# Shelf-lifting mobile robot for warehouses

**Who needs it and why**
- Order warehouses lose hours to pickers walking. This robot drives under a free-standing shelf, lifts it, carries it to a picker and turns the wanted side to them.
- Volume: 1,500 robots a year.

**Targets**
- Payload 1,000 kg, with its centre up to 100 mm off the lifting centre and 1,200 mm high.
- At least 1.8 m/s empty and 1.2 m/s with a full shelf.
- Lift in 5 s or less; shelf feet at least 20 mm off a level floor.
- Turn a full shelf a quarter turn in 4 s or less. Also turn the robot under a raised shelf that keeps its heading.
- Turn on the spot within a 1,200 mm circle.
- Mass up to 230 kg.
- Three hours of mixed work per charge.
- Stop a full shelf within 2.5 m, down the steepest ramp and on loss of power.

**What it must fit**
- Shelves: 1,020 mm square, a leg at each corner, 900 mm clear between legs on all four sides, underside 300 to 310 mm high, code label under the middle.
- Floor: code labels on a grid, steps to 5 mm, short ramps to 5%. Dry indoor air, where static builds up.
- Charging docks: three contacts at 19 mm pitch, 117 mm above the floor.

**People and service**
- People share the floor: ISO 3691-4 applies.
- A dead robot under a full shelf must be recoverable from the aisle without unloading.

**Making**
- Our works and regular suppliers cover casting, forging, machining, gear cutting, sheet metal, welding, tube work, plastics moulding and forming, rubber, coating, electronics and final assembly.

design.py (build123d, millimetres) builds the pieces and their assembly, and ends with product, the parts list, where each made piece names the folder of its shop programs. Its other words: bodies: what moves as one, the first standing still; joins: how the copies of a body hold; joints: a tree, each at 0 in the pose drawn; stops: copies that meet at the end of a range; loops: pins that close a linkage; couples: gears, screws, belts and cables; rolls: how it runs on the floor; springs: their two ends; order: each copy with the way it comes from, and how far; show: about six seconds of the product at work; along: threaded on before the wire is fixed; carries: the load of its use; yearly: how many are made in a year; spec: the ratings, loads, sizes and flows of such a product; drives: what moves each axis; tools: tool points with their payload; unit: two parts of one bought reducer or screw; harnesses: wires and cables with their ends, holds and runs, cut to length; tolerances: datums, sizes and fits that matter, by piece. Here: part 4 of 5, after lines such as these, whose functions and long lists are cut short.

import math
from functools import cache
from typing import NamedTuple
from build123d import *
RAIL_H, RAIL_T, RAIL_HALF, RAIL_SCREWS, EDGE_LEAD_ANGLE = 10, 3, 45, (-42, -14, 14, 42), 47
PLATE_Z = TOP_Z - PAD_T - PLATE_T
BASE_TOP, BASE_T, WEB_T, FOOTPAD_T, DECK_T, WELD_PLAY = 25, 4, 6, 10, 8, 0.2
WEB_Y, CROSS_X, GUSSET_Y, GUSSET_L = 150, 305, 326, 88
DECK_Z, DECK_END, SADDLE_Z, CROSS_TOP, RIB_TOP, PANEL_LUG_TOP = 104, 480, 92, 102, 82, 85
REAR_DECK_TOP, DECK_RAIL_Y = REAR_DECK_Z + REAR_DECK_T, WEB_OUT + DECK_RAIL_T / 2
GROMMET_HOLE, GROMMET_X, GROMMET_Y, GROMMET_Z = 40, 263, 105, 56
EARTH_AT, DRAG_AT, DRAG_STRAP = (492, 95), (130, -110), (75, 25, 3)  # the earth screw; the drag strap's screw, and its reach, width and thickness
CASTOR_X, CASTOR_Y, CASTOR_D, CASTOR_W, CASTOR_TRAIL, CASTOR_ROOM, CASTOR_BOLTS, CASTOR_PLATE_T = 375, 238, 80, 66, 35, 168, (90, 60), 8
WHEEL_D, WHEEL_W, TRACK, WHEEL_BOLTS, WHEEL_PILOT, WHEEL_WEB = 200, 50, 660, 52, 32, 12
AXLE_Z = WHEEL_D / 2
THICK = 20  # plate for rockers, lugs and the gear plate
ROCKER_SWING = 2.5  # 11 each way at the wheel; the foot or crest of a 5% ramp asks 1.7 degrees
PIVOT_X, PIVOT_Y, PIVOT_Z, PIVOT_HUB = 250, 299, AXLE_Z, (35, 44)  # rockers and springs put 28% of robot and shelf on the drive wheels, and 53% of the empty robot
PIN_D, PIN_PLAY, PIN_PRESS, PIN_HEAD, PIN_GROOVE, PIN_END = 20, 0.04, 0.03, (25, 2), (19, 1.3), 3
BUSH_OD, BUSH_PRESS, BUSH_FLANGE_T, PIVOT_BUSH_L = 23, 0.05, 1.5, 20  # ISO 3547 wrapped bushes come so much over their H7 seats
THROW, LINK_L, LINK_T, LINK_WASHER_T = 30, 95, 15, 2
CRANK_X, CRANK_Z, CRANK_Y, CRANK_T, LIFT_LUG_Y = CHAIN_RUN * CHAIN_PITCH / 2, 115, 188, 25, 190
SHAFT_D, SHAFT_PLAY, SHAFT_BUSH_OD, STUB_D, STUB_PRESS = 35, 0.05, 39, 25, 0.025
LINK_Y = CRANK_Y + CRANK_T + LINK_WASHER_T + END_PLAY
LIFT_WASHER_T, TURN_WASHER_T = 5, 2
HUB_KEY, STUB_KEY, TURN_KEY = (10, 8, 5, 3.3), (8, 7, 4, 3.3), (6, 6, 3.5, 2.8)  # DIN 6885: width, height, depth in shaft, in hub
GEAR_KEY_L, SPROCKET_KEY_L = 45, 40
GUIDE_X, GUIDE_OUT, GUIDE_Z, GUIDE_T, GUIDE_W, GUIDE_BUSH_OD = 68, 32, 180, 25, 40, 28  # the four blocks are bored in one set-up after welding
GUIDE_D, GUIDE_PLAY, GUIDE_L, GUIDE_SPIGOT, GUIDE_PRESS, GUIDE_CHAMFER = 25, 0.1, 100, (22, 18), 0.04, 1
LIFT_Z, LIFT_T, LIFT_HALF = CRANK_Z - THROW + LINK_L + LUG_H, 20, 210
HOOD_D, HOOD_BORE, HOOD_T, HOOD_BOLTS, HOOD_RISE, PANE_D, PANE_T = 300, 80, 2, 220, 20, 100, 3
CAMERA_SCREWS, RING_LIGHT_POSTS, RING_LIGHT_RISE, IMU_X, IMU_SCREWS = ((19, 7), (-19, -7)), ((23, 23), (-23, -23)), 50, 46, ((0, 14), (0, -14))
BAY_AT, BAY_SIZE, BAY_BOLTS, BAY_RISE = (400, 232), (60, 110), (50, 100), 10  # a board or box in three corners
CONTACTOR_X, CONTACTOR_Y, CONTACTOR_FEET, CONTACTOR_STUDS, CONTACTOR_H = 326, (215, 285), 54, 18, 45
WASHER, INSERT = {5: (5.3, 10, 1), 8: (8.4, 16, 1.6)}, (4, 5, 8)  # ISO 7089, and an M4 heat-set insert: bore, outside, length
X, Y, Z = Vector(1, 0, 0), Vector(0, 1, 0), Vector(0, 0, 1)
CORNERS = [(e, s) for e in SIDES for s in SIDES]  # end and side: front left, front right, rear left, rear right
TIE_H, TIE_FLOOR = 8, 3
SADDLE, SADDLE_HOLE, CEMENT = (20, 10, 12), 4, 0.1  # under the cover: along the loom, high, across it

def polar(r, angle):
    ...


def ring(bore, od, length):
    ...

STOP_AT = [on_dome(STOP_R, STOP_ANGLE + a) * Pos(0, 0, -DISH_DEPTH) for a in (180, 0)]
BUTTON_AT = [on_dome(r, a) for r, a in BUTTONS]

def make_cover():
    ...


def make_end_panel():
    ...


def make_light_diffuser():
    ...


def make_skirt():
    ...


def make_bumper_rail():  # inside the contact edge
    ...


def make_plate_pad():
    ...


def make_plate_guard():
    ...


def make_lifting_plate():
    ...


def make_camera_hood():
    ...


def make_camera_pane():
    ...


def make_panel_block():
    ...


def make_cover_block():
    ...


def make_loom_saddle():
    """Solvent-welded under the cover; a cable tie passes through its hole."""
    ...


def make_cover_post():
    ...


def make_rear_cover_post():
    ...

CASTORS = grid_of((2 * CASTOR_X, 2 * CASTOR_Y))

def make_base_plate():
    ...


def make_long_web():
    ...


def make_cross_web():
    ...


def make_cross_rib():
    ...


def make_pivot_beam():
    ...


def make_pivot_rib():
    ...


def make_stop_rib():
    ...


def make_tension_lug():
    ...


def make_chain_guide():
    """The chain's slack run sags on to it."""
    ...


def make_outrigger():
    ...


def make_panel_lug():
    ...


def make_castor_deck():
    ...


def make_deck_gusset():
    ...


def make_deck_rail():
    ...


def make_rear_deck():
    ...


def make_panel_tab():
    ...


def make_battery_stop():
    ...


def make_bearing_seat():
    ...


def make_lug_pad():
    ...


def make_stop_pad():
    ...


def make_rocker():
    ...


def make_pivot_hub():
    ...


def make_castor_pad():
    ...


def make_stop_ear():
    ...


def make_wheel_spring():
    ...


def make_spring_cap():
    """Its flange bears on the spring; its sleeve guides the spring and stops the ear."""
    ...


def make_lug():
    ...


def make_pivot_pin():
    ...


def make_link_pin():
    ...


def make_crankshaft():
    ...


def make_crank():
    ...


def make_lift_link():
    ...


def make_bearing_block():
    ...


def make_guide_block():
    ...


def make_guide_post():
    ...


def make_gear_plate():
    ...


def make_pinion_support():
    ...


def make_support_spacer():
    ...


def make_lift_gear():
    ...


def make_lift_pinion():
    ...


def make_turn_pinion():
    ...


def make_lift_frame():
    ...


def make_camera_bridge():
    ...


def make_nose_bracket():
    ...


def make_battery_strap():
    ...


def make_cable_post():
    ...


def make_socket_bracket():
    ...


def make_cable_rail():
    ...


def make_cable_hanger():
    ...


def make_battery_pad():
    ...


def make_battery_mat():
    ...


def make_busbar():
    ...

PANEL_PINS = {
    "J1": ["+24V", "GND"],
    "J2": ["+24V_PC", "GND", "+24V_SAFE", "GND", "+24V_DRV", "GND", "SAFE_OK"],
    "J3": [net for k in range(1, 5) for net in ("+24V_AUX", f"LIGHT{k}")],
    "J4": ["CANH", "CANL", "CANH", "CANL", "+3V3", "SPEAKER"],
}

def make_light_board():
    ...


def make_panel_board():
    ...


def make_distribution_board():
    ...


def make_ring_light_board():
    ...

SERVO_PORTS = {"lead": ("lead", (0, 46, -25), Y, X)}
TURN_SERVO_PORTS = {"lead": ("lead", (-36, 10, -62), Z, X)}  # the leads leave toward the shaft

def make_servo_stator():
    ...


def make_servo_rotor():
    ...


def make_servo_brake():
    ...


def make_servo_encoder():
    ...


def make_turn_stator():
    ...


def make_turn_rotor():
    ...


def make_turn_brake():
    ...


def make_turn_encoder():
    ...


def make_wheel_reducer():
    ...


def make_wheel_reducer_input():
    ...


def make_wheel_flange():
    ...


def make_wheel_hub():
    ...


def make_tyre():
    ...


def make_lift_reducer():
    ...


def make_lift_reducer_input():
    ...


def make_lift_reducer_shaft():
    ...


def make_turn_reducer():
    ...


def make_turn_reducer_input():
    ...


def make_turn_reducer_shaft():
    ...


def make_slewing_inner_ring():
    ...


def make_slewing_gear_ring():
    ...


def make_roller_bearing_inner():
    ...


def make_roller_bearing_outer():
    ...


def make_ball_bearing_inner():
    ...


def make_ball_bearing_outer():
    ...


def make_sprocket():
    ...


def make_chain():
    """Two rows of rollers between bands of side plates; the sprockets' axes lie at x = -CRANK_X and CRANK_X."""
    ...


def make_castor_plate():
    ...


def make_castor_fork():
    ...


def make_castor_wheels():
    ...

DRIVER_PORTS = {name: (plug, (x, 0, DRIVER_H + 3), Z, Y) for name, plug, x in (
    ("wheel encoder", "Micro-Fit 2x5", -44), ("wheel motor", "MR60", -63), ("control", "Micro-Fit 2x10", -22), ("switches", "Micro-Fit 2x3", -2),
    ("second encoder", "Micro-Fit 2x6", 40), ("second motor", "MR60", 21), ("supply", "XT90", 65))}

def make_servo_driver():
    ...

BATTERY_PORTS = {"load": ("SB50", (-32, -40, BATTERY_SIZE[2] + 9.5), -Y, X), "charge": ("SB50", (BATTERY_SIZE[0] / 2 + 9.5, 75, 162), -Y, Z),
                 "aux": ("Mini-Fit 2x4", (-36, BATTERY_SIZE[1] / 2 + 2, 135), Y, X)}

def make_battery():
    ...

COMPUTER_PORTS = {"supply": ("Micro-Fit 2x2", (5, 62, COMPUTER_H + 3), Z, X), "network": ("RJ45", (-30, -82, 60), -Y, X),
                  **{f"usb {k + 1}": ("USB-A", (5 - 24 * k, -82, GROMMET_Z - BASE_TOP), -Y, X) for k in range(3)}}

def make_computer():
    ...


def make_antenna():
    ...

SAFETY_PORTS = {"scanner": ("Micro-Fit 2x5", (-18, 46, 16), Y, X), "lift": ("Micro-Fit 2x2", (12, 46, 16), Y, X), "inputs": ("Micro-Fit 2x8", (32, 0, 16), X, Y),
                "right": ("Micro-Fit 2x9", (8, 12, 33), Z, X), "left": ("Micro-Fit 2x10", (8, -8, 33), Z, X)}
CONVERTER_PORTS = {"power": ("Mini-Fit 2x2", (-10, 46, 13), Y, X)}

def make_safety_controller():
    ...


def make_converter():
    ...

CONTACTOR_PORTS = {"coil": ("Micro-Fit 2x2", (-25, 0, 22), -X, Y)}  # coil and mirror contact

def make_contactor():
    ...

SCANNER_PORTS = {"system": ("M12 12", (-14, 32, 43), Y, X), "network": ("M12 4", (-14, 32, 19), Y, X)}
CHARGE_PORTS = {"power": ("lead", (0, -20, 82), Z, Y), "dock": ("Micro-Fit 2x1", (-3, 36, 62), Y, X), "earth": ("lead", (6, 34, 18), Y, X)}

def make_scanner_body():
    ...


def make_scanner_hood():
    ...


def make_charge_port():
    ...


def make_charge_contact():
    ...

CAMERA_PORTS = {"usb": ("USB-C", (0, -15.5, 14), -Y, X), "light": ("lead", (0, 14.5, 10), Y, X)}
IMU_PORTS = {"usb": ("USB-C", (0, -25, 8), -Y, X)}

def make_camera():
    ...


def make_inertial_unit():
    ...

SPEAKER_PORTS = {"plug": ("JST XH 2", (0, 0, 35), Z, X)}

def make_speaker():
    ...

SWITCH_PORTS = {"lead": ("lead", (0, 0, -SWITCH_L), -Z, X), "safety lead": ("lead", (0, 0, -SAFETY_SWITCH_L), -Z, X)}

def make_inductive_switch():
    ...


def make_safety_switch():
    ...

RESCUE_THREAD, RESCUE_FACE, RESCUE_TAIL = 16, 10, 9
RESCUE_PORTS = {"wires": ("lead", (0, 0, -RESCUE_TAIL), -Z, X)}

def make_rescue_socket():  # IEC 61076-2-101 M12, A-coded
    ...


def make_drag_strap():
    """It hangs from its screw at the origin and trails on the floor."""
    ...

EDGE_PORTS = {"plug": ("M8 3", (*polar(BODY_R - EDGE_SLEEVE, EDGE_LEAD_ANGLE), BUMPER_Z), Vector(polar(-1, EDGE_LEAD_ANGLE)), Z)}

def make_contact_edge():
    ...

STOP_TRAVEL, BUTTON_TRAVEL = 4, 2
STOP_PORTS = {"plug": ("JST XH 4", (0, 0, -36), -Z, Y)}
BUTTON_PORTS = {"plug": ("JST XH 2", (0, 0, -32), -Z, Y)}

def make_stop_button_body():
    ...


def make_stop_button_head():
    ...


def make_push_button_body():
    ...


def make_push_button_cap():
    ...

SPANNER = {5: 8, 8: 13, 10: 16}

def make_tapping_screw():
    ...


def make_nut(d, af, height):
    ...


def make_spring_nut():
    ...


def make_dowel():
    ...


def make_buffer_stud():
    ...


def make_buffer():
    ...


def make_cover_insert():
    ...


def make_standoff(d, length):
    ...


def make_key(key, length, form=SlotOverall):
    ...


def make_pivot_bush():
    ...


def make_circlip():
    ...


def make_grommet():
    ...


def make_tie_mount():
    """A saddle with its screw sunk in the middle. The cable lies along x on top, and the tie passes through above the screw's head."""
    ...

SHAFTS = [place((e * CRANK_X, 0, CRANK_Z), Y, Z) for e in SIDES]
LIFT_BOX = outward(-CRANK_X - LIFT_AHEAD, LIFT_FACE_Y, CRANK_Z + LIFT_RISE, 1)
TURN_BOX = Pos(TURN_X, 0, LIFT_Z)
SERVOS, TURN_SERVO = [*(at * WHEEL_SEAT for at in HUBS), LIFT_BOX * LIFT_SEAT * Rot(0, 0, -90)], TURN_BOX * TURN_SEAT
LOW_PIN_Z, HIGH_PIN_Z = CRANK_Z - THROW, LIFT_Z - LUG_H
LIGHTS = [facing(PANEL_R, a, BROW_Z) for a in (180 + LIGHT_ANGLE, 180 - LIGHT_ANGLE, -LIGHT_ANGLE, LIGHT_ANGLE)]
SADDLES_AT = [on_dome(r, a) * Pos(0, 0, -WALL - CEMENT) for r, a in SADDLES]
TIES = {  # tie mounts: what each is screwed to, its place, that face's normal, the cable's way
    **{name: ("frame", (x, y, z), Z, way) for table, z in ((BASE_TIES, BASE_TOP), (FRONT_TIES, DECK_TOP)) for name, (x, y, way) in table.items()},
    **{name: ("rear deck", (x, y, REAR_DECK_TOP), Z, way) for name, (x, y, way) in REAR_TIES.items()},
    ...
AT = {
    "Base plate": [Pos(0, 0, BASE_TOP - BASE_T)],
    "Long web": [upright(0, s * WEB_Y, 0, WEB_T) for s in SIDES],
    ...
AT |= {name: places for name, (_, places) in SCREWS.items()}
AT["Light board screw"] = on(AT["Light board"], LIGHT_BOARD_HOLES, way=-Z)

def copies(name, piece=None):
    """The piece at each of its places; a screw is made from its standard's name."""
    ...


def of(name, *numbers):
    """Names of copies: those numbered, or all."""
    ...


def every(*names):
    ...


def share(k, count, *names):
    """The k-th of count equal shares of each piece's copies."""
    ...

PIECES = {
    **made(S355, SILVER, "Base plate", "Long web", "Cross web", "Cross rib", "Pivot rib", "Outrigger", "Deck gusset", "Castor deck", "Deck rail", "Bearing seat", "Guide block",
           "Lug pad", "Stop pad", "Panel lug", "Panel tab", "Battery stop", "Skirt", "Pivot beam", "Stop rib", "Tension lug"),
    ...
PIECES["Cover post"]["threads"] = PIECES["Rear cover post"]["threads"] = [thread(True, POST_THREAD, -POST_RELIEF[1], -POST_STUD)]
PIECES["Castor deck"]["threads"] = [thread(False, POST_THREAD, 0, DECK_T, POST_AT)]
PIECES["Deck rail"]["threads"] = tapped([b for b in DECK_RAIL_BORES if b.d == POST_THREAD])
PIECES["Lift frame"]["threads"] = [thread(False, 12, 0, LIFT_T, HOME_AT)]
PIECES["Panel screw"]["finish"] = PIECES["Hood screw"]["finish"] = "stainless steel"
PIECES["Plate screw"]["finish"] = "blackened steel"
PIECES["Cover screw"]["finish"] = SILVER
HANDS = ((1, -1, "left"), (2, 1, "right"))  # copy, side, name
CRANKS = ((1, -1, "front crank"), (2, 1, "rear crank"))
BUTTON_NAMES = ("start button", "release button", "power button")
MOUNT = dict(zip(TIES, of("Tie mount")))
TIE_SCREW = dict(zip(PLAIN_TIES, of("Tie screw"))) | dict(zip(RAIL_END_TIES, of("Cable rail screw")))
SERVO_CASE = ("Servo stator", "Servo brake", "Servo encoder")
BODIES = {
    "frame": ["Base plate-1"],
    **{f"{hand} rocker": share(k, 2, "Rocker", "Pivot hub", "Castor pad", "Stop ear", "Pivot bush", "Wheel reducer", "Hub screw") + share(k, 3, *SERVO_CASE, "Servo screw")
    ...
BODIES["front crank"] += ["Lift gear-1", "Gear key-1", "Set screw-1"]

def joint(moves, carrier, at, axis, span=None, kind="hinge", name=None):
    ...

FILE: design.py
JOINTS = [
    # the floor sets each rocker: its drive wheel sinks as its castor rises
    *[joint(f"{hand} rocker", "frame", (PIVOT_X, s * PIVOT_Y, PIVOT_Z), -Y, [-ROCKER_SWING, ROCKER_SWING]) for _, s, hand in HANDS],
    *[joint(f"{hand} wheel", f"{hand} rocker", (0, s * TRACK / 2, AXLE_Z), -Y) for _, s, hand in HANDS],
    *[joint(f"{hand} rotor", f"{hand} rocker", SERVOS[k - 1].position, -Y) for k, _, hand in HANDS],
    joint("front crank", "frame", SHAFTS[0].position, -Y, [0, 180], name="lift crank"),
    joint("rear crank", "frame", SHAFTS[1].position, -Y),
    joint("lift pinion", "frame", LIFT_BOX.position, -Y),
    joint("lift rotor", "frame", SERVOS[2].position, -Y),
    *[joint(f"link {k}", "front crank" if e < 0 else "rear crank", (e * CRANK_X, s * (LINK_Y + LINK_T / 2), LOW_PIN_Z), Y) for k, (e, s) in enumerate(CORNERS, 1)],
    joint("lift frame", "frame", (0, 0, LIFT_Z), Z, [0, 2 * THROW], "slide", "lift"),
    joint("turntable", "lift frame", (0, 0, PLATE_Z), Z),
    joint("turn pinion", "lift frame", TURN_BOX.position, Z),
    joint("turn rotor", "lift frame", TURN_SERVO.position, Y),
    *[joint(f"castor {k} fork", carrier, (*CASTORS[k - 1], DECK_Z), Z) for k, carrier in enumerate(("frame", "frame", "left rocker", "right rocker"), 1)],
    *[joint(f"castor {k} wheels", f"castor {k} fork", at.position, -Y) for k, at in enumerate(AT["Castor wheels"], 1)],
    *[joint(f"stop button {k}", "frame", at.position, -Plane(at).z_dir, [0, STOP_TRAVEL], "slide") for k, at in enumerate(STOP_AT, 1)],
    *[joint(name, "frame", at.position, -Plane(at).z_dir, [0, BUTTON_TRAVEL], "slide") for name, at in zip(BUTTON_NAMES, BUTTON_AT)],
]


def pairs(how, first, second):
    """Joins each of the first copies to the second ones in turn."""
    return [[a, second[k % len(second)], how] for k, a in enumerate(first)]


def twice(names):
    return [name for name in names for _ in range(2)]


JOINS = [
    # MIG fillet welds in a fixture; skirt and guard are stitched from inside
    *pairs("weld", every("Long web", "Cross web", "Cross rib", "Pivot beam", "Pivot rib", "Stop rib", "Tension lug", "Outrigger", "Deck gusset", "Bearing seat", "Stop pad", "Panel lug", "Panel tab",
                         "Battery stop", "Skirt"), of("Base plate")),
    *pairs("weld", twice(every("Cross web", "Cross rib", "Pivot beam")) + every("Pivot rib", "Stop rib", "Tension lug", "Outrigger", "Bearing seat", "Guide block", "Castor deck", "Deck rail"), of("Long web")),
    *pairs("weld", every("Pivot rib", "Stop rib"), every("Lug pad", "Stop pad")),
    *pairs("weld", of("Stop rib"), of("Bearing seat", 3, 4)),
    *pairs("weld", every("Castor deck", "Deck gusset"), of("Outrigger")),
    *pairs("weld", of("Castor deck"), of("Deck gusset")),
    *pairs("weld", every("Pivot hub", "Castor pad", "Stop ear"), of("Rocker")),
    *pairs("weld", of("Plate guard"), of("Lifting plate")),
    *pairs("press", of("Pivot bush"), twice(of("Pivot hub"))),
    *pairs("press", of("Dowel"), twice(twice(of("Lug pad"))) + 8 * of("Lift frame")),
    *pairs("press", of("Panel peg"), every("Outrigger", "Panel lug")),
    *pairs("press", of("Guide post"), of("Lift frame")),
    *pairs("press", of("Ball bearing inner"), of("Lift pinion")),
    *pairs("press", of("Pivot pin"), of("Lug", 2, 4)),
    *pairs("press", of("Link pin"), of("Crank") + share(2, 2, "Lug")),
    *pairs("press", of("Link bush"), of("Lift link")),
    *pairs("press", of("Guide bush"), of("Guide block")),
    *pairs("press", every("Gear plate bush", "Gear plate dowel"), of("Gear plate")),
    *pairs("press", every("Crank", "Roller bearing inner"), twice(of("Crankshaft"))),
    *pairs("press", of("Roller bearing outer"), of("Bearing block")),  # a push fit in H7, shut in between lip and shaft shoulder
    *pairs("press", of("Cover insert"), of("Cover block")),  # knurled, and pressed in hot
    *pairs("glue", of("Ball bearing outer"), of("Pinion support")),  # a slip fit with retaining compound
    *pairs("glue", every("Panel block", "Light diffuser"), twice(of("End panel"))),
    *pairs("glue", every("Cover block", "Loom saddle"), of("Cover")),  # ABS on ABS, with solvent cement
    *pairs("glue", of("Contact edge"), of("Bumper rail")),
    *pairs("glue", every("Plate pad", "Battery mat", "Camera pane"), every("Lifting plate", "Base plate", "Camera hood")),
    *pairs("glue", of("Battery pad"), of("Battery strap")),
]


# Order of assembly

def put(names, way=None, travel=60):
    return {"put": names, **({"from": list(way), "travel": travel} if way is not None else {})}


def drive_in(names, travel=50):
    """Steps that bring screws, nuts and the like in along their own axes, one step for each direction."""
    ways = {}
    for copy in names:
        name, number = copy.rsplit("-", 1)
        ways.setdefault(tuple(round(c, 5) + 0 for c in Plane(AT[name][int(number) - 1]).z_dir), []).append(copy)
    return [put(group, way, travel) for way, group in ways.items()]


def group(name, steps, way=None, travel=300, path=None):
    """A sub-assembly that is built aside, and the step that fits it."""
    return [{"group": name, "steps": steps}, {"put": [f"@{name}"], "path": path} if path else put([f"@{name}"], way, travel)]


def tie_steps(host):
    names = [name for name, tie in TIES.items() if tie[0] == host]
    return [step for table in (MOUNT, TIE_SCREW) for step in drive_in([table[name] for name in names], 20)]


def wheel_steps(k, side, hand):
    """The pivot pin is pressed into its lug on the bench; the bogie then goes on to its dowels with both lugs."""
    out = Y * side
    return [
        *group(f"{hand} bogie", [
            put(of("Rocker", k)), put(share(k, 2, "Pivot hub", "Stop ear"), out), put(of("Castor pad", k), Z), *drive_in(share(k, 2, "Pivot bush")),
            put(share(k, 2, "Wheel reducer", "Wheel reducer input", "Wheel flange"), -out, 80), *drive_in(share(k, 2, "Hub screw")),
            put(share(k, 3, *SERVO_CASE, "Servo rotor"), -out), *drive_in(share(k, 3, "Servo screw"), 180),
            *group(f"{hand} pivot", [put(of("Lug", 2 * k)), put(of("Pivot pin", k), out, 110)], out, 100),
            put(of("Lug", 2 * k - 1), -out), put(of("Circlip", k), -out, 10),
        ], path=[[0, 0, 12], [0, side * 66, 0], [0, 0, 250]]),
        *drive_in(share(k, 2, "Pivot lug screw")), *drive_in(of("Spring bolt", k), 130),
        put(of("Wheel spring", k), Z, 100), put(of("Spring cap", k), Z, 100), *drive_in(of("Spring nut", k)),
        {"put": share(k, 2, "Wheel hub", "Tyre"), "path": [[0, side * 32, 0], [0, 0, 250]]}, *drive_in(share(k, 2, "Wheel washer")), *drive_in(share(k, 2, "Wheel screw")),
    ]


def crankshaft_steps(k, name):
    gearing = [
        *group("lift gearhead", [
            put(of("Gear plate")), put(of("Gear plate bush"), Y),
            put(every("Lift reducer", "Lift reducer input", "Lift reducer shaft"), -Y, 80), *drive_in(of("Lift reducer screw")),
        ], -Y),
        put(of("Gear key"), Z), put(of("Lift gear"), Y, 200), *drive_in(of("Set screw", 1)), put(of("Support spacer"), Y),
        *group("pinion", [put(of("Pinion support")), put(every("Ball bearing inner", "Ball bearing outer"), Y), put(of("Lift pinion"), -Y)], Y, 80),
        put(of("Lift pinion washer"), Y), *drive_in(every("Lift pinion screw", "Support screw"), 70),
    ]
    steps = [put(of("Crankshaft", k)), *gearing * (k == 1), put(of("Sprocket key", k), Z), put(of("Sprocket", k), Y, 150), *drive_in(of("Set screw", k + 1))]
    for n, side in ((2 * k - 1, -1), (2 * k, 1)):
        steps += [put(share(n, 4, "Roller bearing inner", "Roller bearing outer"), Y * side), put(of("Bearing block", n), Y * side), put(of("Crank key", n), Z),
                  *group(f"crank {n}", [put(of("Crank", n)), put(of("Link pin", n), Y * -side)], Y * side, 60), *drive_in(of("Crank screw", n))]
    return [*group(f"{name}shaft", steps, Z), *drive_in(share(k, 2, "Bearing block washer"), 100), *drive_in(share(k, 2, "Bearing block screw"), 100)]


def panel_steps(k, way):
    lights = [step for n in (2 * k - 1, 2 * k) for name in ("Light diffuser", "Light board") for step in [put(of(name, n), -Plane(LIGHTS[n - 1]).z_dir, 40)]]
    return group(f"end panel {k}", [put(of("End panel", k)), put(share(k, 2, "Panel block"), -Z), *lights, *drive_in(share(k, 2, "Light board screw"))], way)


SWIVELLED = {"aside": {copy: [-2 * CASTOR_TRAIL, 0, 0] for copy in of("Castor wheels")}}  # each castor is turned half round for its rear screws
ORDER = [
    put(of("Base plate")), put(of("Long web"), Z, 200), put(every("Cross web", "Cross rib", "Pivot beam", "Pivot rib", "Stop rib", "Outrigger", "Deck rail"), Z, 200),
    put(every("Deck gusset", "Bearing seat", "Lug pad", "Stop pad", "Tension lug", "Panel lug", "Panel tab", "Battery stop"), Z, 200),
    put(of("Skirt", 1), -Y, 100), put(of("Skirt", 2), Y, 100), put(every("Castor deck", "Guide block"), Z, 100),
    *drive_in(every("Guide bush", "Grommet", "Panel peg") + share(1, 2, "Dowel"), 20),
    *[step for k, _, hand in HANDS for step in group(f"{hand} tensioner", [put(of("Tension screw", k)), put(of("Tension nut", k), X)], -X, 40)],
    put(of("Chain guide"), Z), put(of("Drag strap"), -Z), *drive_in(of("Earth washer")), *drive_in(every("Chain guide screw", "Drag strap screw")),
    *tie_steps("frame"),
    *[step for hand in HANDS for step in wheel_steps(*hand)],
    *[put(share(k, 4, "Castor plate", "Castor fork", "Castor wheels"), -Z, 120) for k in range(1, 5)],
    *[put([copy for k in range(first, 9, 2) for copy in share(k, 8, name)], -Z, 100) | aside for first, aside in ((1, {}), (2, SWIVELLED)) for name in ("Castor washer", "Castor screw")],
    put(of("Rear deck"), Z, 100), *drive_in(of("Deck screw")),
    *tie_steps("rear deck"),
    put(of("Safety switch") + of("Inductive switch", 1), Y), *drive_in(of("Switch nut", 1, 2)),
    *group("cameras", [
        put(of("Camera bridge")), *tie_steps("bridge"), put(of("Inertial unit"), Z), *drive_in(of("Inertial unit screw")),
        *[step for name in ("Camera", "Camera screw", "Ring light standoff", "Ring light board", "Ring light screw") for step in drive_in(of(name))],
    ], Z), *drive_in(of("Bridge screw"), 200),
    *[step for k, _, name in CRANKS for step in crankshaft_steps(k, name)], *drive_in(of("Gear plate screw")), *drive_in(of("Gear plate dowel")),
    {"put": of("Chain"), "in_place": "opened"},
    {"put": share(3, 3, *SERVO_CASE, "Servo rotor"), "path": [[0, -50, 0], [0, 0, 200]]}, *drive_in(share(3, 3, "Servo screw"), 180),
    *group("lift frame", [
        put(of("Lift frame")), put(of("Guide post") + share(2, 2, "Dowel"), -Z),
        *[step for n, (_, s) in enumerate(CORNERS, 5) for step in group(f"lug {n}", [put(of("Lug", n)), put(of("Link pin", n), Y * -s)], -Z, 60)], *drive_in(of("Lift lug screw")),
        put(every("Turn reducer", "Turn reducer input", "Turn reducer shaft"), -Z), *drive_in(of("Turn reducer screw")),
        put(every("Turn stator", "Turn rotor", "Turn brake", "Turn encoder"), -Y), *drive_in(of("Turn servo screw"), 120),
        *group("hanger", [put(of("Cable hanger")), *tie_steps("hanger")], X, 30), *drive_in(of("Hanger screw")),
        put(every("Slewing inner ring", "Slewing gear ring"), Z), *drive_in(of("Slewing ring screw")),
        *[step for names in (of("Turn pinion"), of("Turn pinion washer"), of("Turn pinion screw"), of("Inductive switch", 2), of("Switch nut", 3), of("Hood standoff")) for step in drive_in(names)],
        *group("hood", [put(of("Camera hood")), put(of("Camera pane"), -Z)], Z, 60), *drive_in(of("Hood screw")),
    ], Z),
    *drive_in(of("Link washer"), 25),
    *[step for k, (_, s) in enumerate(CORNERS, 1) for step in group(f"link {k}", [put(of("Lift link", k)), put(of("Link bush", k, k + 4), Y * s)], path=[[0, s * 20.8, 0], [0, 0, 250]])],
    *drive_in(of("Circlip")[2:], 10),
    *[step for k, _, hand in HANDS for step in group(f"{hand} post", [put(of("Cable post", k)), *tie_steps(f"{hand} post")], Z)],
    *group("rescue socket", [put(of("Socket bracket")), put(of("Rescue socket", 1), -X), *drive_in(of("Rescue socket nut", 1))], Z), *drive_in(every("Bracket screw", "Earth screw")),
    put(of("Rescue socket", 2), X), *drive_in(of("Rescue socket nut", 2)),
    put(every("Servo driver", "Computer", "Speaker", "Nose bracket", "Safety controller", "Converter", "Contactor", "Board standoff", "Battery mat"), Z, 250),
    *drive_in(every("Floor screw", "Box screw", "Contactor screw")),
    put(every("Scanner body", "Scanner hood"), Z, 150), put(every("Charge port", "Charge contact"), Z, 150),
    put(every("Panel board", "Distribution board", "Busbar", "Antenna", "Battery"), Z, 250), *group("battery clamp", [put(of("Battery strap")), *drive_in(of("Battery pad"), 100)], Z, 150),
    *drive_in(every("Nose screw", "Board screw", "Terminal nut", "Strap screw", "Cover post", "Rear cover post")), put(every("Buffer stud", "Buffer"), Z),
    put(of("Cable rail"), Z, 150), *tie_steps("rail"),
    *[put(of("Bumper rail", k), X * e) for k, e, _ in CRANKS], *drive_in(of("Rail screw")), *[put(of("Contact edge", k), Vector(polar(e, EDGE_LEAD_ANGLE / 2))) for k, e, _ in CRANKS],
    *group("plate", [put(of("Lifting plate")), put(of("Plate guard"), -Z), put(of("Plate pad"), Z)], Z, 100), *drive_in(of("Plate screw")),
    *group("cover", [
        put(of("Cover")), put(every("Cover block", "Loom saddle"), -Z), *drive_in(of("Cover insert")),
        *drive_in(every("Stop button body", "Stop button head", "Push button body", "Push button cap"), 70), *drive_in(every("Stop button nut", "Push button nut")),
    ], Z), *drive_in(of("Cover screw")),
    *panel_steps(1, -X), *panel_steps(2, X), *drive_in(of("Panel screw")),
]


# Wiring
#
# 48 V drives, 38 A on 16 mm2: battery "load" (50 A fuse in the pack) - contactor 1 - busbar - contactor 2 - distribution board - a 30 A fuse and 6 mm2 for each servo driver.
# 48 V charge, 40 A on 16 mm2: charge port - battery "charge" (50 A fuse in the pack), switched by the pack's BMS once the docking switch closes.
# 48 V controls, 2.3 A: battery "aux" (5 A fuse in the pack) - converter. The power button has the BMS switch all the pack's outputs on or off.
# 24 V, 4.1 A: converter - panel board, with fuses for computer, safety controller (with scanner, contactors and brakes), the drivers' logic, and the lights.
# 5 V: the computer's USB feeds cameras and inertial unit; each camera feeds its ring light.
# Driver 1: left wheel and lift (phases, absolute encoder, brake), the lift's high switch. Driver 2: right wheel and turntable, home switch.
# CAN runs from battery through driver 2, panel board, computer and safety controller to driver 1; the two end units have their 120 ohm switched in.
#
# Static charge leaves the frame through the drag strap and the tyres. An earth wire bonds the frame to the charge port's leading contact, and the converter bleeds 0 V to the frame.
#
# The lift's low switch is a safety switch, whose two outputs go straight to the safety controller; unless both are on, the robot counts as laden.
# By this and both wheels' speed the controller picks the scanner's field: creep (between a shelf's legs), slow, fast, or fast and laden.
# It also reads the turntable's speed, and lets a raised shelf turn over the floor at 45 degrees/s. The brake's 350 Nm at the plate stop a full shelf from that in 0.5 s and 13 degrees, with 54 J.
# The scanner sends its ranges to the computer and has a warning field, so the robot slows and stops on its motors before the protective field trips.
# Backward, which is only for the last 100 into the dock, it allows 0.02 m/s: laden, the robot then runs 2 after the contact edge switches, inside its overtravel of 3.
# A stop button (two channels), a contact edge, the scanner or too much speed cuts both STO lines and the 24 V of all four brakes, and drops both contactors, whose mirror contacts are read back.
# While the release button is held, the wheel brakes open with STO still cut, and the robot can be pushed.
# A dead robot is towed from where it stands, shelf and all, with 180 N: either end panel comes off by its two outside screws, 24 V and 1 A from a hand-held pack
# on the rescue socket behind it open both wheel brakes through the drivers' release inputs, and the eye bolts go in through either panel's opening.

def end(copy, ports, port):
    name, number = copy.rsplit("-", 1)
    plane, (plug, at, out, row) = Plane(AT[name][int(number) - 1]), ports[port]
    way = lambda v: list(plane.from_local_coords(v) - plane.origin)
    return {"on": copy, "by": plug, "at": list(plane.from_local_coords(at)), "out": way(out), "row": way(row)}


def socket(board, ref, **more):
    return {"board": board, "ref": ref, **more}


def stud(k, side, out):
    return {"on": f"Contactor-{k}", "by": "ring M5", "at": [CONTACTOR_X, side * CONTACTOR_STUDS / 2 - CONTACTOR_Y[k - 1], REAR_DECK_TOP + CONTACTOR_H], "out": list(out), "row": [0, 0, 1]}


def board_stud(ref, out):
    return socket("Distribution board-1", ref, by="ring M5", out=list(out), row=[0, 0, 1])


def tied(d, *names):
    """Cable ties round a bundle of diameter d."""
    return {name: {"tie": MOUNT[name], "at": list(Vector(at) + normal * (TIE_H + d / 2)), "along": list(way)} for name, (_, at, normal, way) in TIES.items() if name in names}


def cores(a, b, size, amps, *lines):
    """Wires between two ends; each line is net, pin, pin, colour."""
    return [[net, f"{a}.{p}", f"{b}.{q}", f"{size} {colour}", amps] for net, p, q, colour in lines]


CORE_COLOURS = ("white", "brown", "green", "yellow", "grey", "pink", "blue", "red", "black", "violet")  # DIN 47100


def screened(a, first_a, b, first_b, amps, *nets):
    """A screened cable of twisted pairs, on pins that follow one another."""
    return {"kind": f"{len(nets)}x0.14 screened robot cable", "d": {4: 4.4, 10: 5.9}[len(nets)], "from": a, "to": b,
            "cores": [[net, str(first_a + k), str(first_b + k), CORE_COLOURS[k], amps] for k, net in enumerate(nets)]}


def motor_harness(name, lead, driver, axis, size, amps, runs):
    """A motor's own leads, to its driver's phase and encoder sockets."""
    return {
        "name": name, "after": driver,
        "ends": {"motor": lead, "phases": end(driver, DRIVER_PORTS, f"{axis} motor") | {"keyed": "by its place beside its encoder plug"}, "encoder": end(driver, DRIVER_PORTS, f"{axis} encoder")},
        "runs": runs,
        "wires": cores("motor", "phases", f"{size} silicone", amps, ("U", 1, 1, "red"), ("V", 2, 2, "yellow"), ("W", 3, 3, "blue")),
        "cables": [screened("motor", 4, "encoder", 1, 0.5, "0V", "+8V", "SIN+", "SIN-", "COS+", "COS-", "DATA+", "DATA-", "BRAKE-", "BRAKE+")],
    }


def switch_cable(source, first):
    return {"kind": "3x0.14 robot cable", "d": 3.3, "from": source, "to": "switches",
            "cores": [[net, str(k + 1), str(k + first), colour, 0.02] for k, (net, colour) in enumerate((("+24V_SW", "brown"), ("0V_SW", "blue"), (source.upper(), "black")))]}


def power_harness(name, ends, runs, size, amps, lines, holds=()):
    return {"name": name, "after": "Strap screw-1", "ends": ends, "holds": dict(holds), "runs": runs, "wires": [[net, a, b, f"{size} silicone {colour}", amps] for net, a, b, colour in lines]}


WHEEL_HARNESSES = [
    motor_harness(f"{hand.title()} wheel motor", end(f"Servo stator-{k}", SERVO_PORTS, "lead"), f"Servo driver-{k}", "wheel", "AWG12", 19,
                  [{"via": ["motor", 235, [s * 30, s * 228, 190], [s * 120, s * 255, 172], f"{hand} post"], "cover": "braid"},  # the bow from the motor's gland to the post takes the rocker's swing
                   [f"{hand} post", 78, "phases"], [f"{hand} post", 80, "encoder"]]) | {"holds": tied(12.5, f"{hand} post")}
    for k, s, hand in HANDS]
LIFT_HARNESS = motor_harness("Lift motor", end("Servo stator-3", SERVO_PORTS, "lead"), "Servo driver-1", "second", "AWG12", 19,
                             [{"via": ["motor", 155, [-336, -195, 146], "lift"], "cover": "braid"}, ["lift", 165, [-285, -328, 160], "phases"], ["lift", 160, [-296, -336, 160], "encoder"]])
LIFT_HARNESS["holds"] = tied(12, "lift")
TURN_HARNESS = motor_harness("Turntable motor", end("Turn stator-1", TURN_SERVO_PORTS, "lead"), "Servo driver-2", "second", "AWG16", 10, [
    {"via": ["motor", 116, [285, -55, 148], "turn 1", 262, [288, 120, 196], "turn 2"], "cover": "braid"},  # the bow between the ties takes the lift's stroke, and is too short to reach the chain
    ["turn 2", 180, "phases"], ["turn 2", 180, "encoder"], ["turn 2", 200, "switches"], ["mark", 125, "turn 1"]])
TURN_HARNESS["holds"] = tied(11, "turn 1", "turn 2")
TURN_HARNESS["ends"] |= {"mark": end("Inductive switch-2", SWITCH_PORTS, "lead"), "switches": end("Servo driver-2", DRIVER_PORTS, "switches")}
TURN_HARNESS["cables"].append(switch_cable("mark", 1))

SWITCH_HARNESS = {
    "name": "Lift switches", "after": "Servo driver-1",
    "ends": {"low": end("Safety switch-1", SWITCH_PORTS, "safety lead"), "high": end("Inductive switch-1", SWITCH_PORTS, "lead"),
             "switches": end("Servo driver-1", DRIVER_PORTS, "switches"), "safety": end("Safety controller-1", SAFETY_PORTS, "lift")},
    "holds": tied(6, "switch 1") | tied(3.6, "switch 2", "switch 3"),
    "runs": [["low", 195, [-110, -85, 85], "switch 1"], ["high", 225, [-100, -88, 130], [-150, -115, 55], "switch 1"],
             ["switch 1", 165, [-GROMMET_X, -WEB_Y, 50], "switch 2", 250, [-225, -315, 90], [-208, -340, 155], "switches"],
             ["switch 1", 165, [-CROSS_X, -8 - GROMMET_Y, 62], "switch 3", 140, [-392, -118, 95], "safety"]],
    "cables": [switch_cable("high", 1), screened("low", 1, "safety", 1, 0.03, "LOW_OSSD1", "+24V_SAFE", "LOW_OSSD2", "GND")],
}

EARTH_HARNESS = {
    "name": "Earth wire", "after": "Charge port-1",
    "ends": {"port": end("Charge port-1", CHARGE_PORTS, "earth"), "frame": {"on": "Earth screw-1", "by": "ring M5", "at": [*EARTH_AT, BASE_TOP], "out": list(X), "row": list(Z)}},
    "runs": [["port", 100, "frame"]],
    "wires": [["EARTH", "port.1", "frame.1", "1.5 mm2 green-yellow"]],
}

USB_HARNESS = {
    "name": "Camera cables", "after": "Computer-1",
    "ends": {"up": end("Camera-1", CAMERA_PORTS, "usb"), "down": end("Camera-2", CAMERA_PORTS, "usb"), "gyro": end("Inertial unit-1", IMU_PORTS, "usb"),
             **{f"usb{k}": end("Computer-1", COMPUTER_PORTS, f"usb {k}") for k in (1, 2, 3)}},
    "holds": tied(8, "bridge", "camera 1", "camera 2"),
    "runs": [["up", 190, [-45, -72, 178], [-80, -42, 140], "bridge"], ["down", 170, [-40, -70, 152], [-80, -44, 128], "bridge"], ["gyro", 240, [5, -88, 175], [-74, -60, 152], "bridge"],
             ["bridge", 115, "camera 1", 100, "camera 2"], ["camera 2", 175, [-CROSS_X, 6 - GROMMET_Y, 52], "usb1"], ["camera 2", 205, [-CROSS_X, -GROMMET_Y, 52], "usb2"], ["camera 2", 235, [-CROSS_X, -6 - GROMMET_Y, 52], "usb3"]],
    "cables": [{"kind": "USB cable", "d": 4, "from": f"usb{k}", "to": unit, "amps": 0.45} for k, unit in enumerate(("down", "up", "gyro"), 1)],
}

RING_LIGHT_HARNESSES = [{
    "name": f"Ring light {k}", "after": "Ring light screw-4",
    "ends": {"camera": end(f"Camera-{k}", CAMERA_PORTS, "light"), "ring": socket(f"Ring light board-{k}", "J1")},
    "runs": [["camera", 41, "ring"]],
    "wires": cores("camera", "ring", "AWG26", 0.13, ("+5V", 1, 1, "red"), ("GND", 2, 2, "black")),
} for k in (1, 2)]

POWER_HARNESSES = [
    power_harness("Battery cable", {"pack": end("Battery-1", BATTERY_PORTS, "load") | {"keyed": "grey housing"}, "k1": stud(1, 1, X), "minus": board_stud("J2", X)},
                  [["pack", 180, [386, -165, 224], "k1"], ["pack", 195, [402, -155, 230], [432, -188, 195], "minus"]], "16 mm2", 38, [("+48V_PACK", "pack.1", "k1.1", "red"), ("GND", "pack.2", "minus.1", "black")]),
    power_harness("Contactor cable", {"k2": stud(2, -1, Vector(polar(1, 30))), "plus": board_stud("J1", Vector(polar(1, 160)))}, [["k2", 77, "plus"]], "16 mm2", 38, [("+48V", "k2.1", "plus.1", "red")]),
    power_harness("Charge cable", {"port": end("Charge port-1", CHARGE_PORTS, "power"), "pack": end("Battery-1", BATTERY_PORTS, "charge") | {"keyed": "blue housing"}},
                  [["port", 87, "pack"]], "16 mm2", 40, [("CHARGE+", "port.1", "pack.1", "red"), ("CHARGE-", "port.2", "pack.2", "black")]),
    *[power_harness(f"Driver {k} supply", {"board": socket("Distribution board-1", f"J{5 - k}", keyed="either serves"), "driver": end(f"Servo driver-{k}", DRIVER_PORTS, "supply")}, [run], "6 mm2", 22,
                    [("GND", "board.1", "driver.1", "black"), (f"+48V_{3 - k}", "board.2", "driver.2", "red")], tied(10, *[name for name in run[1:-1] if isinstance(name, str)]))
      for k, run in enumerate((
          ["board", 155, [400, -255, 212], [380, -285, 170], "supply 3", 315, [335, -365, 125], [250, -387, 114], "supply 2", 226, "supply 1", 102, "supply 0", 240, [-300, -385, 118], [-312, -372, 165], [-280, -364, 172], "driver"],
          ["board", 165, [368, -215, 212], [346, -180, 170], "cross 1", 135, "cross 2", 135, "cross 3", 135, "cross 4", 150, [300, 335, 172], "driver"]), 1)],
]

SCANNER_HARNESS = {
    "name": "Scanner cable", "after": "Nose screw-1",
    "ends": {"scanner": end("Scanner body-1", SCANNER_PORTS, "system"), "safety": end("Safety controller-1", SAFETY_PORTS, "scanner")},
    "runs": [["scanner", 140, "safety"]],
    "cables": [screened("safety", 1, "scanner", 1, 0.2, "GND", "+24V_SAFE", "OSSD1", "OSSD2", "FIELD_A1", "FIELD_A2", "FIELD_B1", "FIELD_B2", "WARNING", "FAULT")],
}
NETWORK_HARNESS = {
    "name": "Scanner network", "after": "Nose screw-1",
    "ends": {"scanner": end("Scanner body-1", SCANNER_PORTS, "network"), "computer": end("Computer-1", COMPUTER_PORTS, "network")},
    "runs": [["scanner", 120, "computer"]],
    "cables": [{"kind": "Cat6", "d": 5, "from": "scanner", "to": "computer"}],
}

# The cover's five buttons share one inline plug, on a loop that lets the cover be lifted clear of the plate first.
COVER_PLUG = {"by": "Micro-Fit 2x7", "at": [-395, -75, 140], "row": list(X)}
COVER_NETS = [(f"stop{k}", n, f"STOP{k}_{n}", "yellow") for k in (1, 2) for n in range(1, 5)]
COVER_NETS += [(name, n, f"{name.upper()}_{n}", colour) for name, colour in (("start", "green"), ("release", "blue"), ("power", "violet")) for n in (1, 2)]
COVER_TIES = {f"saddle {k}": at * Pos(0, 0, -SADDLE[1] - d / 2) for k, (at, d) in enumerate(zip(SADDLES_AT, 7 * [4] + [7, 5]), 1)}

COVER_HARNESS = {
    "name": "Cover loom", "after": "Push button nut-3",
    "ends": {"plug": COVER_PLUG | {"out": list(Y), "mates": "Signal loom.cover", "after": "@cover"},
             **{f"stop{k}": end(f"Stop button body-{k}", STOP_PORTS, "plug") for k in (1, 2)},
             **{name.split()[0]: end(f"Push button body-{k}", BUTTON_PORTS, "plug") | {"keyed": "by its wires' colour"} for k, name in enumerate(BUTTON_NAMES, 1)}},
    "holds": {name: {"tie": copy, "at": list(at.position), "along": list(Plane(at).y_dir)} for copy, (name, at) in zip(of("Loom saddle"), COVER_TIES.items())},
    "runs": [
        {"via": ["stop2", 165, "saddle 1", 150, "saddle 2", 145, "saddle 3", 145, "saddle 4", 145, "saddle 5", 170, "saddle 6", 185, "saddle 7", 210, "saddle 8"], "cover": "sleeve"},
        {"via": ["saddle 8", 450, [-450, 20, 225], [-480, 80, 185], [-440, 85, 150], [-395, 30, 140], "plug"], "cover": "braid"},
        ["stop1", 155, "saddle 8"], ["saddle 8", 165, [-380, -180, 242], "saddle 9"], ["saddle 9", 95, "start"], ["saddle 9", 120, "release"], ["saddle 9", 75, "power"],
    ],
    "wires": [[net, f"{button}.{n}", f"plug.{pin}", f"AWG24 {colour}", 0.01] for pin, (button, n, net, colour) in enumerate(COVER_NETS, 1)],
}

SPINE = ("rear right 2", "rear right 1", "right 2", "right 1", "front right 1", "front right 2", "front middle", "front left 2", "front left 1", "left 0", "left 1", "left 2", "rear left")
CAN_STOPS = (("pack", 3, "driver2", 3), ("driver2", 3, "j4", 1), ("j4", 3, "computer", 3), ("computer", 3, "right", 10), ("left", 10, "driver1", 3))  # ends and their CANH pins
SIGNAL_HARNESS = {
    "name": "Signal loom", "after": "Contact edge-2",
    "ends": {
        "pack": end("Battery-1", BATTERY_PORTS, "aux"), "converter": end("Converter-1", CONVERTER_PORTS, "power"), "dock": end("Charge port-1", CHARGE_PORTS, "dock"),
        "computer": end("Computer-1", COMPUTER_PORTS, "supply"), "speaker": end("Speaker-1", SPEAKER_PORTS, "plug"), "cover": COVER_PLUG | {"out": list(-Y), "mates": "Cover loom.plug"},
        **{f"rescue{k}": end(f"Rescue socket-{k}", RESCUE_PORTS, "wires") for k in (1, 2)},
        **{port: end("Safety controller-1", SAFETY_PORTS, port) for port in ("inputs", "left", "right")},
        **{ref.lower(): socket("Panel board-1", ref) for ref in PANEL_PINS},
        **{f"light{k}": socket(f"Light board-{k}", "J1", after=f"@end panel {(k + 1) // 2}") for k in range(1, 5)},
        **{f"driver{k}": end(f"Servo driver-{k}", DRIVER_PORTS, "control") | {"keyed": "grey housing"} for k in (1, 2)},
        **{f"edge{k}": end(f"Contact edge-{k}", EDGE_PORTS, "plug") for k in (1, 2)},
        **{f"coil{k}": end(f"Contactor-{k}", CONTACTOR_PORTS, "coil") | {"keyed": "either serves"} for k in (1, 2)},
    },
    "holds": tied(7, *SPINE[:2]) | tied(12, *SPINE[2:-4]) | tied(6, *SPINE[-4:]) | tied(2.8, "tail", "rail end", "rear edge"),
    "runs": [
        {"via": ["pack", 95, "rear right 2", 78, "rear right 1", 310, [310, 385, 135], [230, 387, 130], "right 2", 226, "right 1", 295, [-310, 380, 128], "front right 1", 135, "front right 2", 185, "front middle",
                 165, "front left 2", 149, "front left 1", 205, [-325, -384, 135], "left 0", 102, "left 1", 226, "left 2", 300, [260, -360, 140], "rear left"], "cover": "tape"},
        ["pack", 85, "tail", 95, [480, 197, 135], "rail end", 135, "dock"], ["converter", 145, [-175, 382, 85], "right 1"], ["rescue1", 75, "rear right 1"], ["rescue2", 210, [-245, 378, 92], [-180, 385, 116], "right 1"], ["light4", 185, [385, 300, 185], [410, 265, 190], [375, 255, 170], "rear right 2"],
        ["edge2", 55, "rear edge", 245, [295, 388, 115], [220, 390, 120], "right 2"], {"via": ["driver2", 275, [205, 370, 182], [230, 386, 145], "right 2"], "cover": "tape"},
        ["front right 1", 165, [-310, 345, 120], [-255, 355, 105], "speaker"],
        ["front right 1", 225, [-350, 325, 140], [-385, 260, 175], "light2"], ["j1", 70, "front right 1"], ["j2", 115, [-358, 235, 152], "front right 2"],
        ["j3", 90, [-358, 215, 148], "front right 2"], ["j4", 90, [-360, 200, 146], "front right 2"], ["computer", 130, [-360, 120, 142], "front right 2"],
        ["front left 2", 90, "inputs"], {"via": ["front left 2", 210, "cover"], "cover": "tape"},
        {"via": ["front left 2", 235, [-362, -216, 180], "right"], "cover": "tape"}, {"via": ["front left 1", 235, [-362, -246, 180], "left"], "cover": "tape"},
        ["front left 1", 175, [-345, -345, 150], [-350, -310, 185], "light1"], ["front left 1", 130, [-322, -345, 80], "edge1"],
        {"via": ["front left 1", 290, [-325, -380, 165], [-225, -392, 170], "driver1"], "cover": "tape"},
        ["rear left", 170, [280, -290, 150], "coil1"], ["rear left", 105, [285, -312, 150], "coil2"], ["rear left", 210, [398, -298, 185], [425, -255, 190], "light3"],
    ],
    "wires": [
        *cores("pack", "converter", "AWG20", 2.3, ("+48V_AUX", 1, 1, "orange"), ("GND", 2, 2, "black")),
        *cores("pack", "dock", "AWG24", 0.01, ("DOCK", 7, 1, "grey"), ("DOCK_0V", 8, 2, "grey")),
        *cores("converter", "j1", "AWG18", 4.1, ("+24V", 3, 1, "red"), ("GND", 4, 2, "black")),
        *cores("j2", "computer", "AWG22", 0.9, ("+24V_PC", 1, 1, "red"), ("GND", 2, 2, "black")),
        *cores("j2", "right", "AWG22", 2.5, ("+24V_SAFE", 3, 12, "red"), ("GND", 4, 13, "black")),
        *cores("j2", "right", "AWG24", 0.01, ("SAFE_OK", 7, 14, "white")),
        *cores("j4", "speaker", "AWG24", 0.1, ("+3V3", 5, 1, "red"), ("SPEAKER", 6, 2, "black")),
        *[[net, f"cover.{pin}", f"pack.{4 + n}" if button == "power" else f"inputs.{pin}", f"AWG24 {colour}", 0.01] for pin, (button, n, net, colour) in enumerate(COVER_NETS, 1)],
        *[wire for k in range(1, 5) for wire in cores("j3", f"light{k}", "AWG24", 0.04, ("+24V_AUX>+24V", 2 * k - 1, 1, "red"), (f"LIGHT{k}>RETURN", 2 * k, 2, "blue"))],
        *[wire for k, _, hand in HANDS for wire in (
            *cores("j2", f"driver{k}", "AWG26", 0.25, ("+24V_DRV", 5, 1, "red"), ("GND", 6, 2, "black")),
            *cores(hand, f"driver{k}", "AWG24", 1, (f"+24V_BRAKE{k}", 1, 5, "orange"), (f"0V_BRAKE{k}", 2, 6, "black")),
            *[core for n in (1, 2) for core in cores(f"rescue{n}", f"driver{k}", "AWG24", 0.5, (f"+24V_RESCUE{k}", k, 14, "brown"), (f"0V_RESCUE{k}", k + 2, 15, "blue"))],
            *cores(hand, f"driver{k}", "AWG24", 0.02, (f"STO{k}_A", 3, 7, "yellow"), (f"STO{k}_B", 4, 8, "white"), (f"RELEASE{k}", 5, 9, "blue")),
            *cores("left", f"coil{k}", "AWG24", 0.2, *[(f"K{k}{net}", 4 * k + 8 + n, n, colour) for n, (net, colour) in enumerate((("+", "red"), ("-", "black"), ("_TEST", "grey"), ("_OPEN", "grey")), 1)]),
            *cores("inputs", f"edge{k}", "AWG24", 0.01, (f"EDGE{k}_1", 11 + 2 * k, 1, "brown"), (f"EDGE{k}_2", 12 + 2 * k, 3, "blue")))],
    ],
    "cables": [
        *[{"kind": "2x0.22 twisted pair", "d": 2.8, "from": a, "to": b, "cores": [["CANH", str(p), str(q), "yellow", 0.05], ["CANL", str(p + 1), str(q + 1), "green", 0.05]]} for a, p, b, q in CAN_STOPS],
        *[screened(port, first, driver, pin, 0.02, *[f"SPEED{k}_{track}" for track in ("A+", "A-", "B+", "B-")])
          for k, (port, first, driver, pin) in enumerate((("left", 6, "driver1", 10), ("right", 6, "driver2", 10), ("right", 15, "driver2", 16)), 1)],  # the wheels, then the turntable
    ],
}

HARNESSES = [*WHEEL_HARNESSES, LIFT_HARNESS, TURN_HARNESS, SWITCH_HARNESS, EARTH_HARNESS, USB_HARNESS, *RING_LIGHT_HARNESSES, *POWER_HARNESSES, SCANNER_HARNESS, NETWORK_HARNESS, SIGNAL_HARNESS, COVER_HARNESS]


if __name__ == "__main__":
    assembly = Compound(children=[
        *copies("Base plate", make_base_plate()),  # Base plate
        *copies("Long web", make_long_web()),  # Long web
        *copies("Cross web", make_cross_web()),  # Cross web
        *copies("Cross rib", make_cross_rib()),  # Cross rib
        *copies("Pivot rib", make_pivot_rib()),  # Pivot rib
        *copies("Pivot beam", make_pivot_beam()),  # Pivot beam
        *copies("Stop rib", make_stop_rib()),  # Stop rib
        *copies("Tension lug", make_tension_lug()),  # Tension lug
        *copies("Tension nut", make_nut(8, SPANNER[8], 6.8)),  # Tension nut
        *copies("Outrigger", make_outrigger()),  # Outrigger
        *copies("Panel lug", make_panel_lug()),  # Panel lug
        *copies("Battery stop", make_battery_stop()),  # Battery stop
        *copies("Deck gusset", make_deck_gusset()),  # Deck gusset
        *copies("Castor deck", make_castor_deck()),  # Castor deck
        *copies("Deck rail", make_deck_rail()),  # Deck rail
        *copies("Rear deck", make_rear_deck()),  # Rear deck
        *copies("Bearing seat", make_bearing_seat()),  # Bearing seat
        *copies("Lug pad", make_lug_pad()),  # Lug pad
        *copies("Stop pad", make_stop_pad()),  # Stop pad
        *copies("Panel tab", make_panel_tab()),  # Panel tab
        *copies("Skirt", make_skirt()),  # Skirt
        *copies("Bumper rail", make_bumper_rail()),  # Bumper rail
        *copies("Contact edge", make_contact_edge()),  # Contact edge
        *copies("Castor plate", make_castor_plate()),  # Castor plate
        *copies("Castor fork", make_castor_fork()),  # Castor fork
        *copies("Castor wheels", make_castor_wheels()),  # Castor wheels
        *copies("Rocker", make_rocker()),  # Rocker
        *copies("Pivot hub", make_pivot_hub()),  # Pivot hub
        *copies("Castor pad", make_castor_pad()),  # Castor pad
        *copies("Stop ear", make_stop_ear()),  # Stop ear
        *copies("Wheel spring", make_wheel_spring()),  # Wheel spring
        *copies("Spring cap", make_spring_cap()),  # Spring cap
        *copies("Spring nut", make_spring_nut()),  # Spring nut
        *copies("Pivot bush", make_pivot_bush()),  # Pivot bush
        *copies("Dowel", make_dowel()),  # Dowel
        *copies("Lug", make_lug()),  # Lug
        *copies("Pivot pin", make_pivot_pin()),  # Pivot pin
        *copies("Circlip", make_circlip()),  # Circlip
        *copies("Wheel reducer", make_wheel_reducer()),  # Wheel reducer
        *copies("Wheel reducer input", make_wheel_reducer_input()),  # Wheel reducer input
        *copies("Wheel flange", make_wheel_flange()),  # Wheel flange
        *copies("Wheel hub", make_wheel_hub()),  # Wheel hub
        *copies("Tyre", make_tyre()),  # Tyre
        *copies("Castor washer", ring(*WASHER[8])),  # Castor washer
        *copies("Wheel washer", ring(*WASHER[8])),  # Wheel washer
        *copies("Servo stator", make_servo_stator()),  # Servo stator
        *copies("Servo rotor", make_servo_rotor()),  # Servo rotor
        *copies("Servo brake", make_servo_brake()),  # Servo brake
        *copies("Servo encoder", make_servo_encoder()),  # Servo encoder
        *copies("Crankshaft", make_crankshaft()),  # Crankshaft
        *copies("Gear key", make_key(HUB_KEY, GEAR_KEY_L)),  # Gear key
        *copies("Sprocket key", make_key(HUB_KEY, SPROCKET_KEY_L)),  # Sprocket key
        *copies("Crank key", make_key(STUB_KEY, CRANK_T, Rectangle)),  # Crank key
        *copies("Lift gear", make_lift_gear()),  # Lift gear
        *copies("Sprocket", make_sprocket()),  # Sprocket
        *copies("Chain", make_chain()),  # Chain
        *copies("Chain guide", make_chain_guide()),  # Chain guide
        *copies("Roller bearing inner", make_roller_bearing_inner()),  # Roller bearing inner
        *copies("Roller bearing outer", make_roller_bearing_outer()),  # Roller bearing outer
        *copies("Bearing block", make_bearing_block()),  # Bearing block
        *copies("Bearing block washer", ring(*WASHER[8])),  # Bearing block washer
        *copies("Crank", make_crank()),  # Crank
        *copies("Link pin", make_link_pin()),  # Link pin
        *copies("Link washer", ring(PIN_D + 0.1, 28, LINK_WASHER_T)),  # Link washer
        *copies("Link bush", ring(PIN_D, BUSH_OD + BUSH_PRESS, LINK_T)),  # Link bush
        *copies("Lift link", make_lift_link()),  # Lift link
        *copies("Gear plate", make_gear_plate()),  # Gear plate
        *copies("Gear plate bush", ring(SHAFT_D, SHAFT_BUSH_OD + BUSH_PRESS, THICK)),  # Gear plate bush
        *copies("Gear plate dowel", make_dowel()),  # Gear plate dowel
        *copies("Lift reducer", make_lift_reducer()),  # Lift reducer
        *copies("Lift reducer input", make_lift_reducer_input()),  # Lift reducer input
        *copies("Lift reducer shaft", make_lift_reducer_shaft()),  # Lift reducer shaft
        *copies("Lift pinion", make_lift_pinion()),  # Lift pinion
        *copies("Ball bearing inner", make_ball_bearing_inner()),  # Ball bearing inner
        *copies("Ball bearing outer", make_ball_bearing_outer()),  # Ball bearing outer
        *copies("Support spacer", make_support_spacer()),  # Support spacer
        *copies("Pinion support", make_pinion_support()),  # Pinion support
        *copies("Lift pinion washer", ring(10.5, 45, LIFT_WASHER_T)),  # Lift pinion washer
        *copies("Guide block", make_guide_block()),  # Guide block
        *copies("Guide bush", ring(GUIDE_D, GUIDE_BUSH_OD + BUSH_PRESS, GUIDE_T)),  # Guide bush
        *copies("Guide post", make_guide_post()),  # Guide post
        *copies("Lift frame", make_lift_frame()),  # Lift frame
        *copies("Slewing inner ring", make_slewing_inner_ring()),  # Slewing inner ring
        *copies("Slewing gear ring", make_slewing_gear_ring()),  # Slewing gear ring
        *copies("Turn reducer", make_turn_reducer()),  # Turn reducer
        *copies("Turn reducer input", make_turn_reducer_input()),  # Turn reducer input
        *copies("Turn reducer shaft", make_turn_reducer_shaft()),  # Turn reducer shaft
        *copies("Turn pinion", make_turn_pinion()),  # Turn pinion
        *copies("Turn pinion washer", ring(6.4, 30, TURN_WASHER_T)),  # Turn pinion washer
        *copies("Turn stator", make_turn_stator()),  # Turn stator
        *copies("Turn rotor", make_turn_rotor()),  # Turn rotor
        *copies("Turn brake", make_turn_brake()),  # Turn brake
        *copies("Turn encoder", make_turn_encoder()),  # Turn encoder
        *copies("Safety switch", make_safety_switch()),  # Safety switch
        *copies("Inductive switch", make_inductive_switch()),  # Inductive switch
        *copies("Switch nut", make_nut(12, 17, 4)),  # Switch nut
        *copies("Hood standoff", make_standoff(4, HOOD_RISE)),  # Hood standoff
        *copies("Camera hood", make_camera_hood()),  # Camera hood
        *copies("Camera pane", make_camera_pane()),  # Camera pane
        *copies("Lifting plate", make_lifting_plate()),  # Lifting plate
        *copies("Plate guard", make_plate_guard()),  # Plate guard
        *copies("Plate pad", make_plate_pad()),  # Plate pad
        *copies("Camera bridge", make_camera_bridge()),  # Camera bridge
        *copies("Camera", make_camera()),  # Camera
        *copies("Ring light standoff", make_standoff(3, RING_LIGHT_RISE)),  # Ring light standoff
        *copies("Ring light board", make_ring_light_board()),  # Ring light board
        *copies("Inertial unit", make_inertial_unit()),  # Inertial unit
        *copies("Nose bracket", make_nose_bracket()),  # Nose bracket
        *copies("Scanner body", make_scanner_body()),  # Scanner body
        *copies("Scanner hood", make_scanner_hood()),  # Scanner hood
        *copies("Charge port", make_charge_port()),  # Charge port
        *copies("Charge contact", make_charge_contact()),  # Charge contact
        *copies("Drag strap", make_drag_strap()),  # Drag strap
        *copies("Earth washer", ring(*WASHER[5])),  # Earth washer
        *copies("Socket bracket", make_socket_bracket()),  # Socket bracket
        *copies("Rescue socket", make_rescue_socket()),  # Rescue socket
        *copies("Rescue socket nut", make_nut(RESCUE_THREAD, 19, 3)),  # Rescue socket nut
        *copies("Battery mat", make_battery_mat()),  # Battery mat
        *copies("Battery", make_battery()),  # Battery
        *copies("Battery strap", make_battery_strap()),  # Battery strap
        *copies("Battery pad", make_battery_pad()),  # Battery pad
        *copies("Servo driver", make_servo_driver()),  # Servo driver
        *copies("Computer", make_computer()),  # Computer
        *copies("Antenna", make_antenna()),  # Antenna
        *copies("Speaker", make_speaker()),  # Speaker
        *copies("Safety controller", make_safety_controller()),  # Safety controller
        *copies("Converter", make_converter()),  # Converter
        *copies("Board standoff", make_standoff(3, BAY_RISE)),  # Board standoff
        *copies("Panel board", make_panel_board()),  # Panel board
        *copies("Distribution board", make_distribution_board()),  # Distribution board
        *copies("Contactor", make_contactor()),  # Contactor
        *copies("Busbar", make_busbar()),  # Busbar
        *copies("Terminal nut", make_nut(5, SPANNER[5], 4.7)),  # Terminal nut
        *copies("Grommet", make_grommet()),  # Grommet
        *copies("Tie mount", make_tie_mount()),  # Tie mount
        *copies("Cable post", make_cable_post()),  # Cable post
        *copies("Cable rail", make_cable_rail()),  # Cable rail
        *copies("Cable hanger", make_cable_hanger()),  # Cable hanger
        *copies("Loom saddle", make_loom_saddle()),  # Loom saddle
        *copies("End panel", make_end_panel()),  # End panel
        *copies("Panel block", make_panel_block()),  # Panel block
        *copies("Panel peg", make_dowel()),  # Panel peg
        *copies("Light diffuser", make_light_diffuser()),  # Light diffuser
        *copies("Light board", make_light_board()),  # Light board
        *copies("Cover post", make_cover_post()),  # Cover post
        *copies("Rear cover post", make_rear_cover_post()),  # Rear cover post
        *copies("Buffer stud", make_buffer_stud()),  # Buffer stud
        *copies("Buffer", make_buffer()),  # Buffer
        *copies("Cover", make_cover()),  # Cover
        *copies("Cover block", make_cover_block()),  # Cover block
        *copies("Cover insert", make_cover_insert()),  # Cover insert
        *copies("Stop button body", make_stop_button_body()),  # Stop button body
        *copies("Stop button head", make_stop_button_head()),  # Stop button head
        *copies("Stop button nut", make_nut(22, 25, 5)),  # Stop button nut
        *copies("Push button body", make_push_button_body()),  # Push button body
        *copies("Push button cap", make_push_button_cap()),  # Push button cap
        *copies("Push button nut", make_nut(19, 22, 3)),  # Push button nut
        *copies("Castor screw"),  # Castor screw
        *copies("Rail screw"),  # Rail screw
        *copies("Hub screw"),  # Hub screw
        *copies("Servo screw"),  # Servo screw
        *copies("Wheel screw"),  # Wheel screw
        *copies("Pivot lug screw"),  # Pivot lug screw
        *copies("Spring bolt"),  # Spring bolt
        *copies("Tension screw"),  # Tension screw
        *copies("Chain guide screw"),  # Chain guide screw
        *copies("Tie screw"),  # Tie screw
        *copies("Cable rail screw"),  # Cable rail screw
        *copies("Hanger screw"),  # Hanger screw
        *copies("Bracket screw"),  # Bracket screw
        *copies("Drag strap screw"),  # Drag strap screw
        *copies("Earth screw"),  # Earth screw
        *copies("Deck screw"),  # Deck screw
        *copies("Bearing block screw"),  # Bearing block screw
        *copies("Set screw"),  # Set screw
        *copies("Crank screw"),  # Crank screw
        *copies("Lift reducer screw"),  # Lift reducer screw
        *copies("Lift pinion screw"),  # Lift pinion screw
        *copies("Support screw"),  # Support screw
        *copies("Gear plate screw"),  # Gear plate screw
        *copies("Lift lug screw"),  # Lift lug screw
        *copies("Slewing ring screw"),  # Slewing ring screw
        *copies("Turn reducer screw"),  # Turn reducer screw
        *copies("Turn servo screw"),  # Turn servo screw
        *copies("Turn pinion screw"),  # Turn pinion screw
        *copies("Hood screw"),  # Hood screw
        *copies("Plate screw"),  # Plate screw
        *copies("Bridge screw"),  # Bridge screw
        *copies("Camera screw"),  # Camera screw
        *copies("Ring light screw"),  # Ring light screw
        *copies("Inertial unit screw"),  # Inertial unit screw
        *copies("Floor screw"),  # Floor screw
        *copies("Nose screw"),  # Nose screw
        *copies("Box screw"),  # Box screw
        *copies("Board screw"),  # Board screw
        *copies("Contactor screw"),  # Contactor screw
        *copies("Strap screw"),  # Strap screw
        *copies("Panel screw"),  # Panel screw
        *copies("Cover screw"),  # Cover screw
        *copies("Light board screw", make_tapping_screw()),  # Light board screw
    ])

product = {
    "name": "Shelf-lifting warehouse robot, 1000 kg",
    "yearly": 1500,
    "pieces": PIECES,
    "bodies": BODIES,
    "joins": JOINS,
    "joints": JOINTS,
    "loops": [{"between": [f"link {k}", "lift frame"], "at": [e * CRANK_X, s * (LINK_Y + LINK_T / 2), HIGH_PIN_Z], "axis": [0, 1, 0]} for k, (e, s) in enumerate(CORNERS, 1)],
    "stops": [{"joint": f"{hand} rocker", "at": way * ROCKER_SWING, "between": share(k, 2, *meet)} for k, _, hand in HANDS for way, meet in ((1, ("Rocker", "Stop pad")), (-1, ("Stop ear", "Spring cap")))],
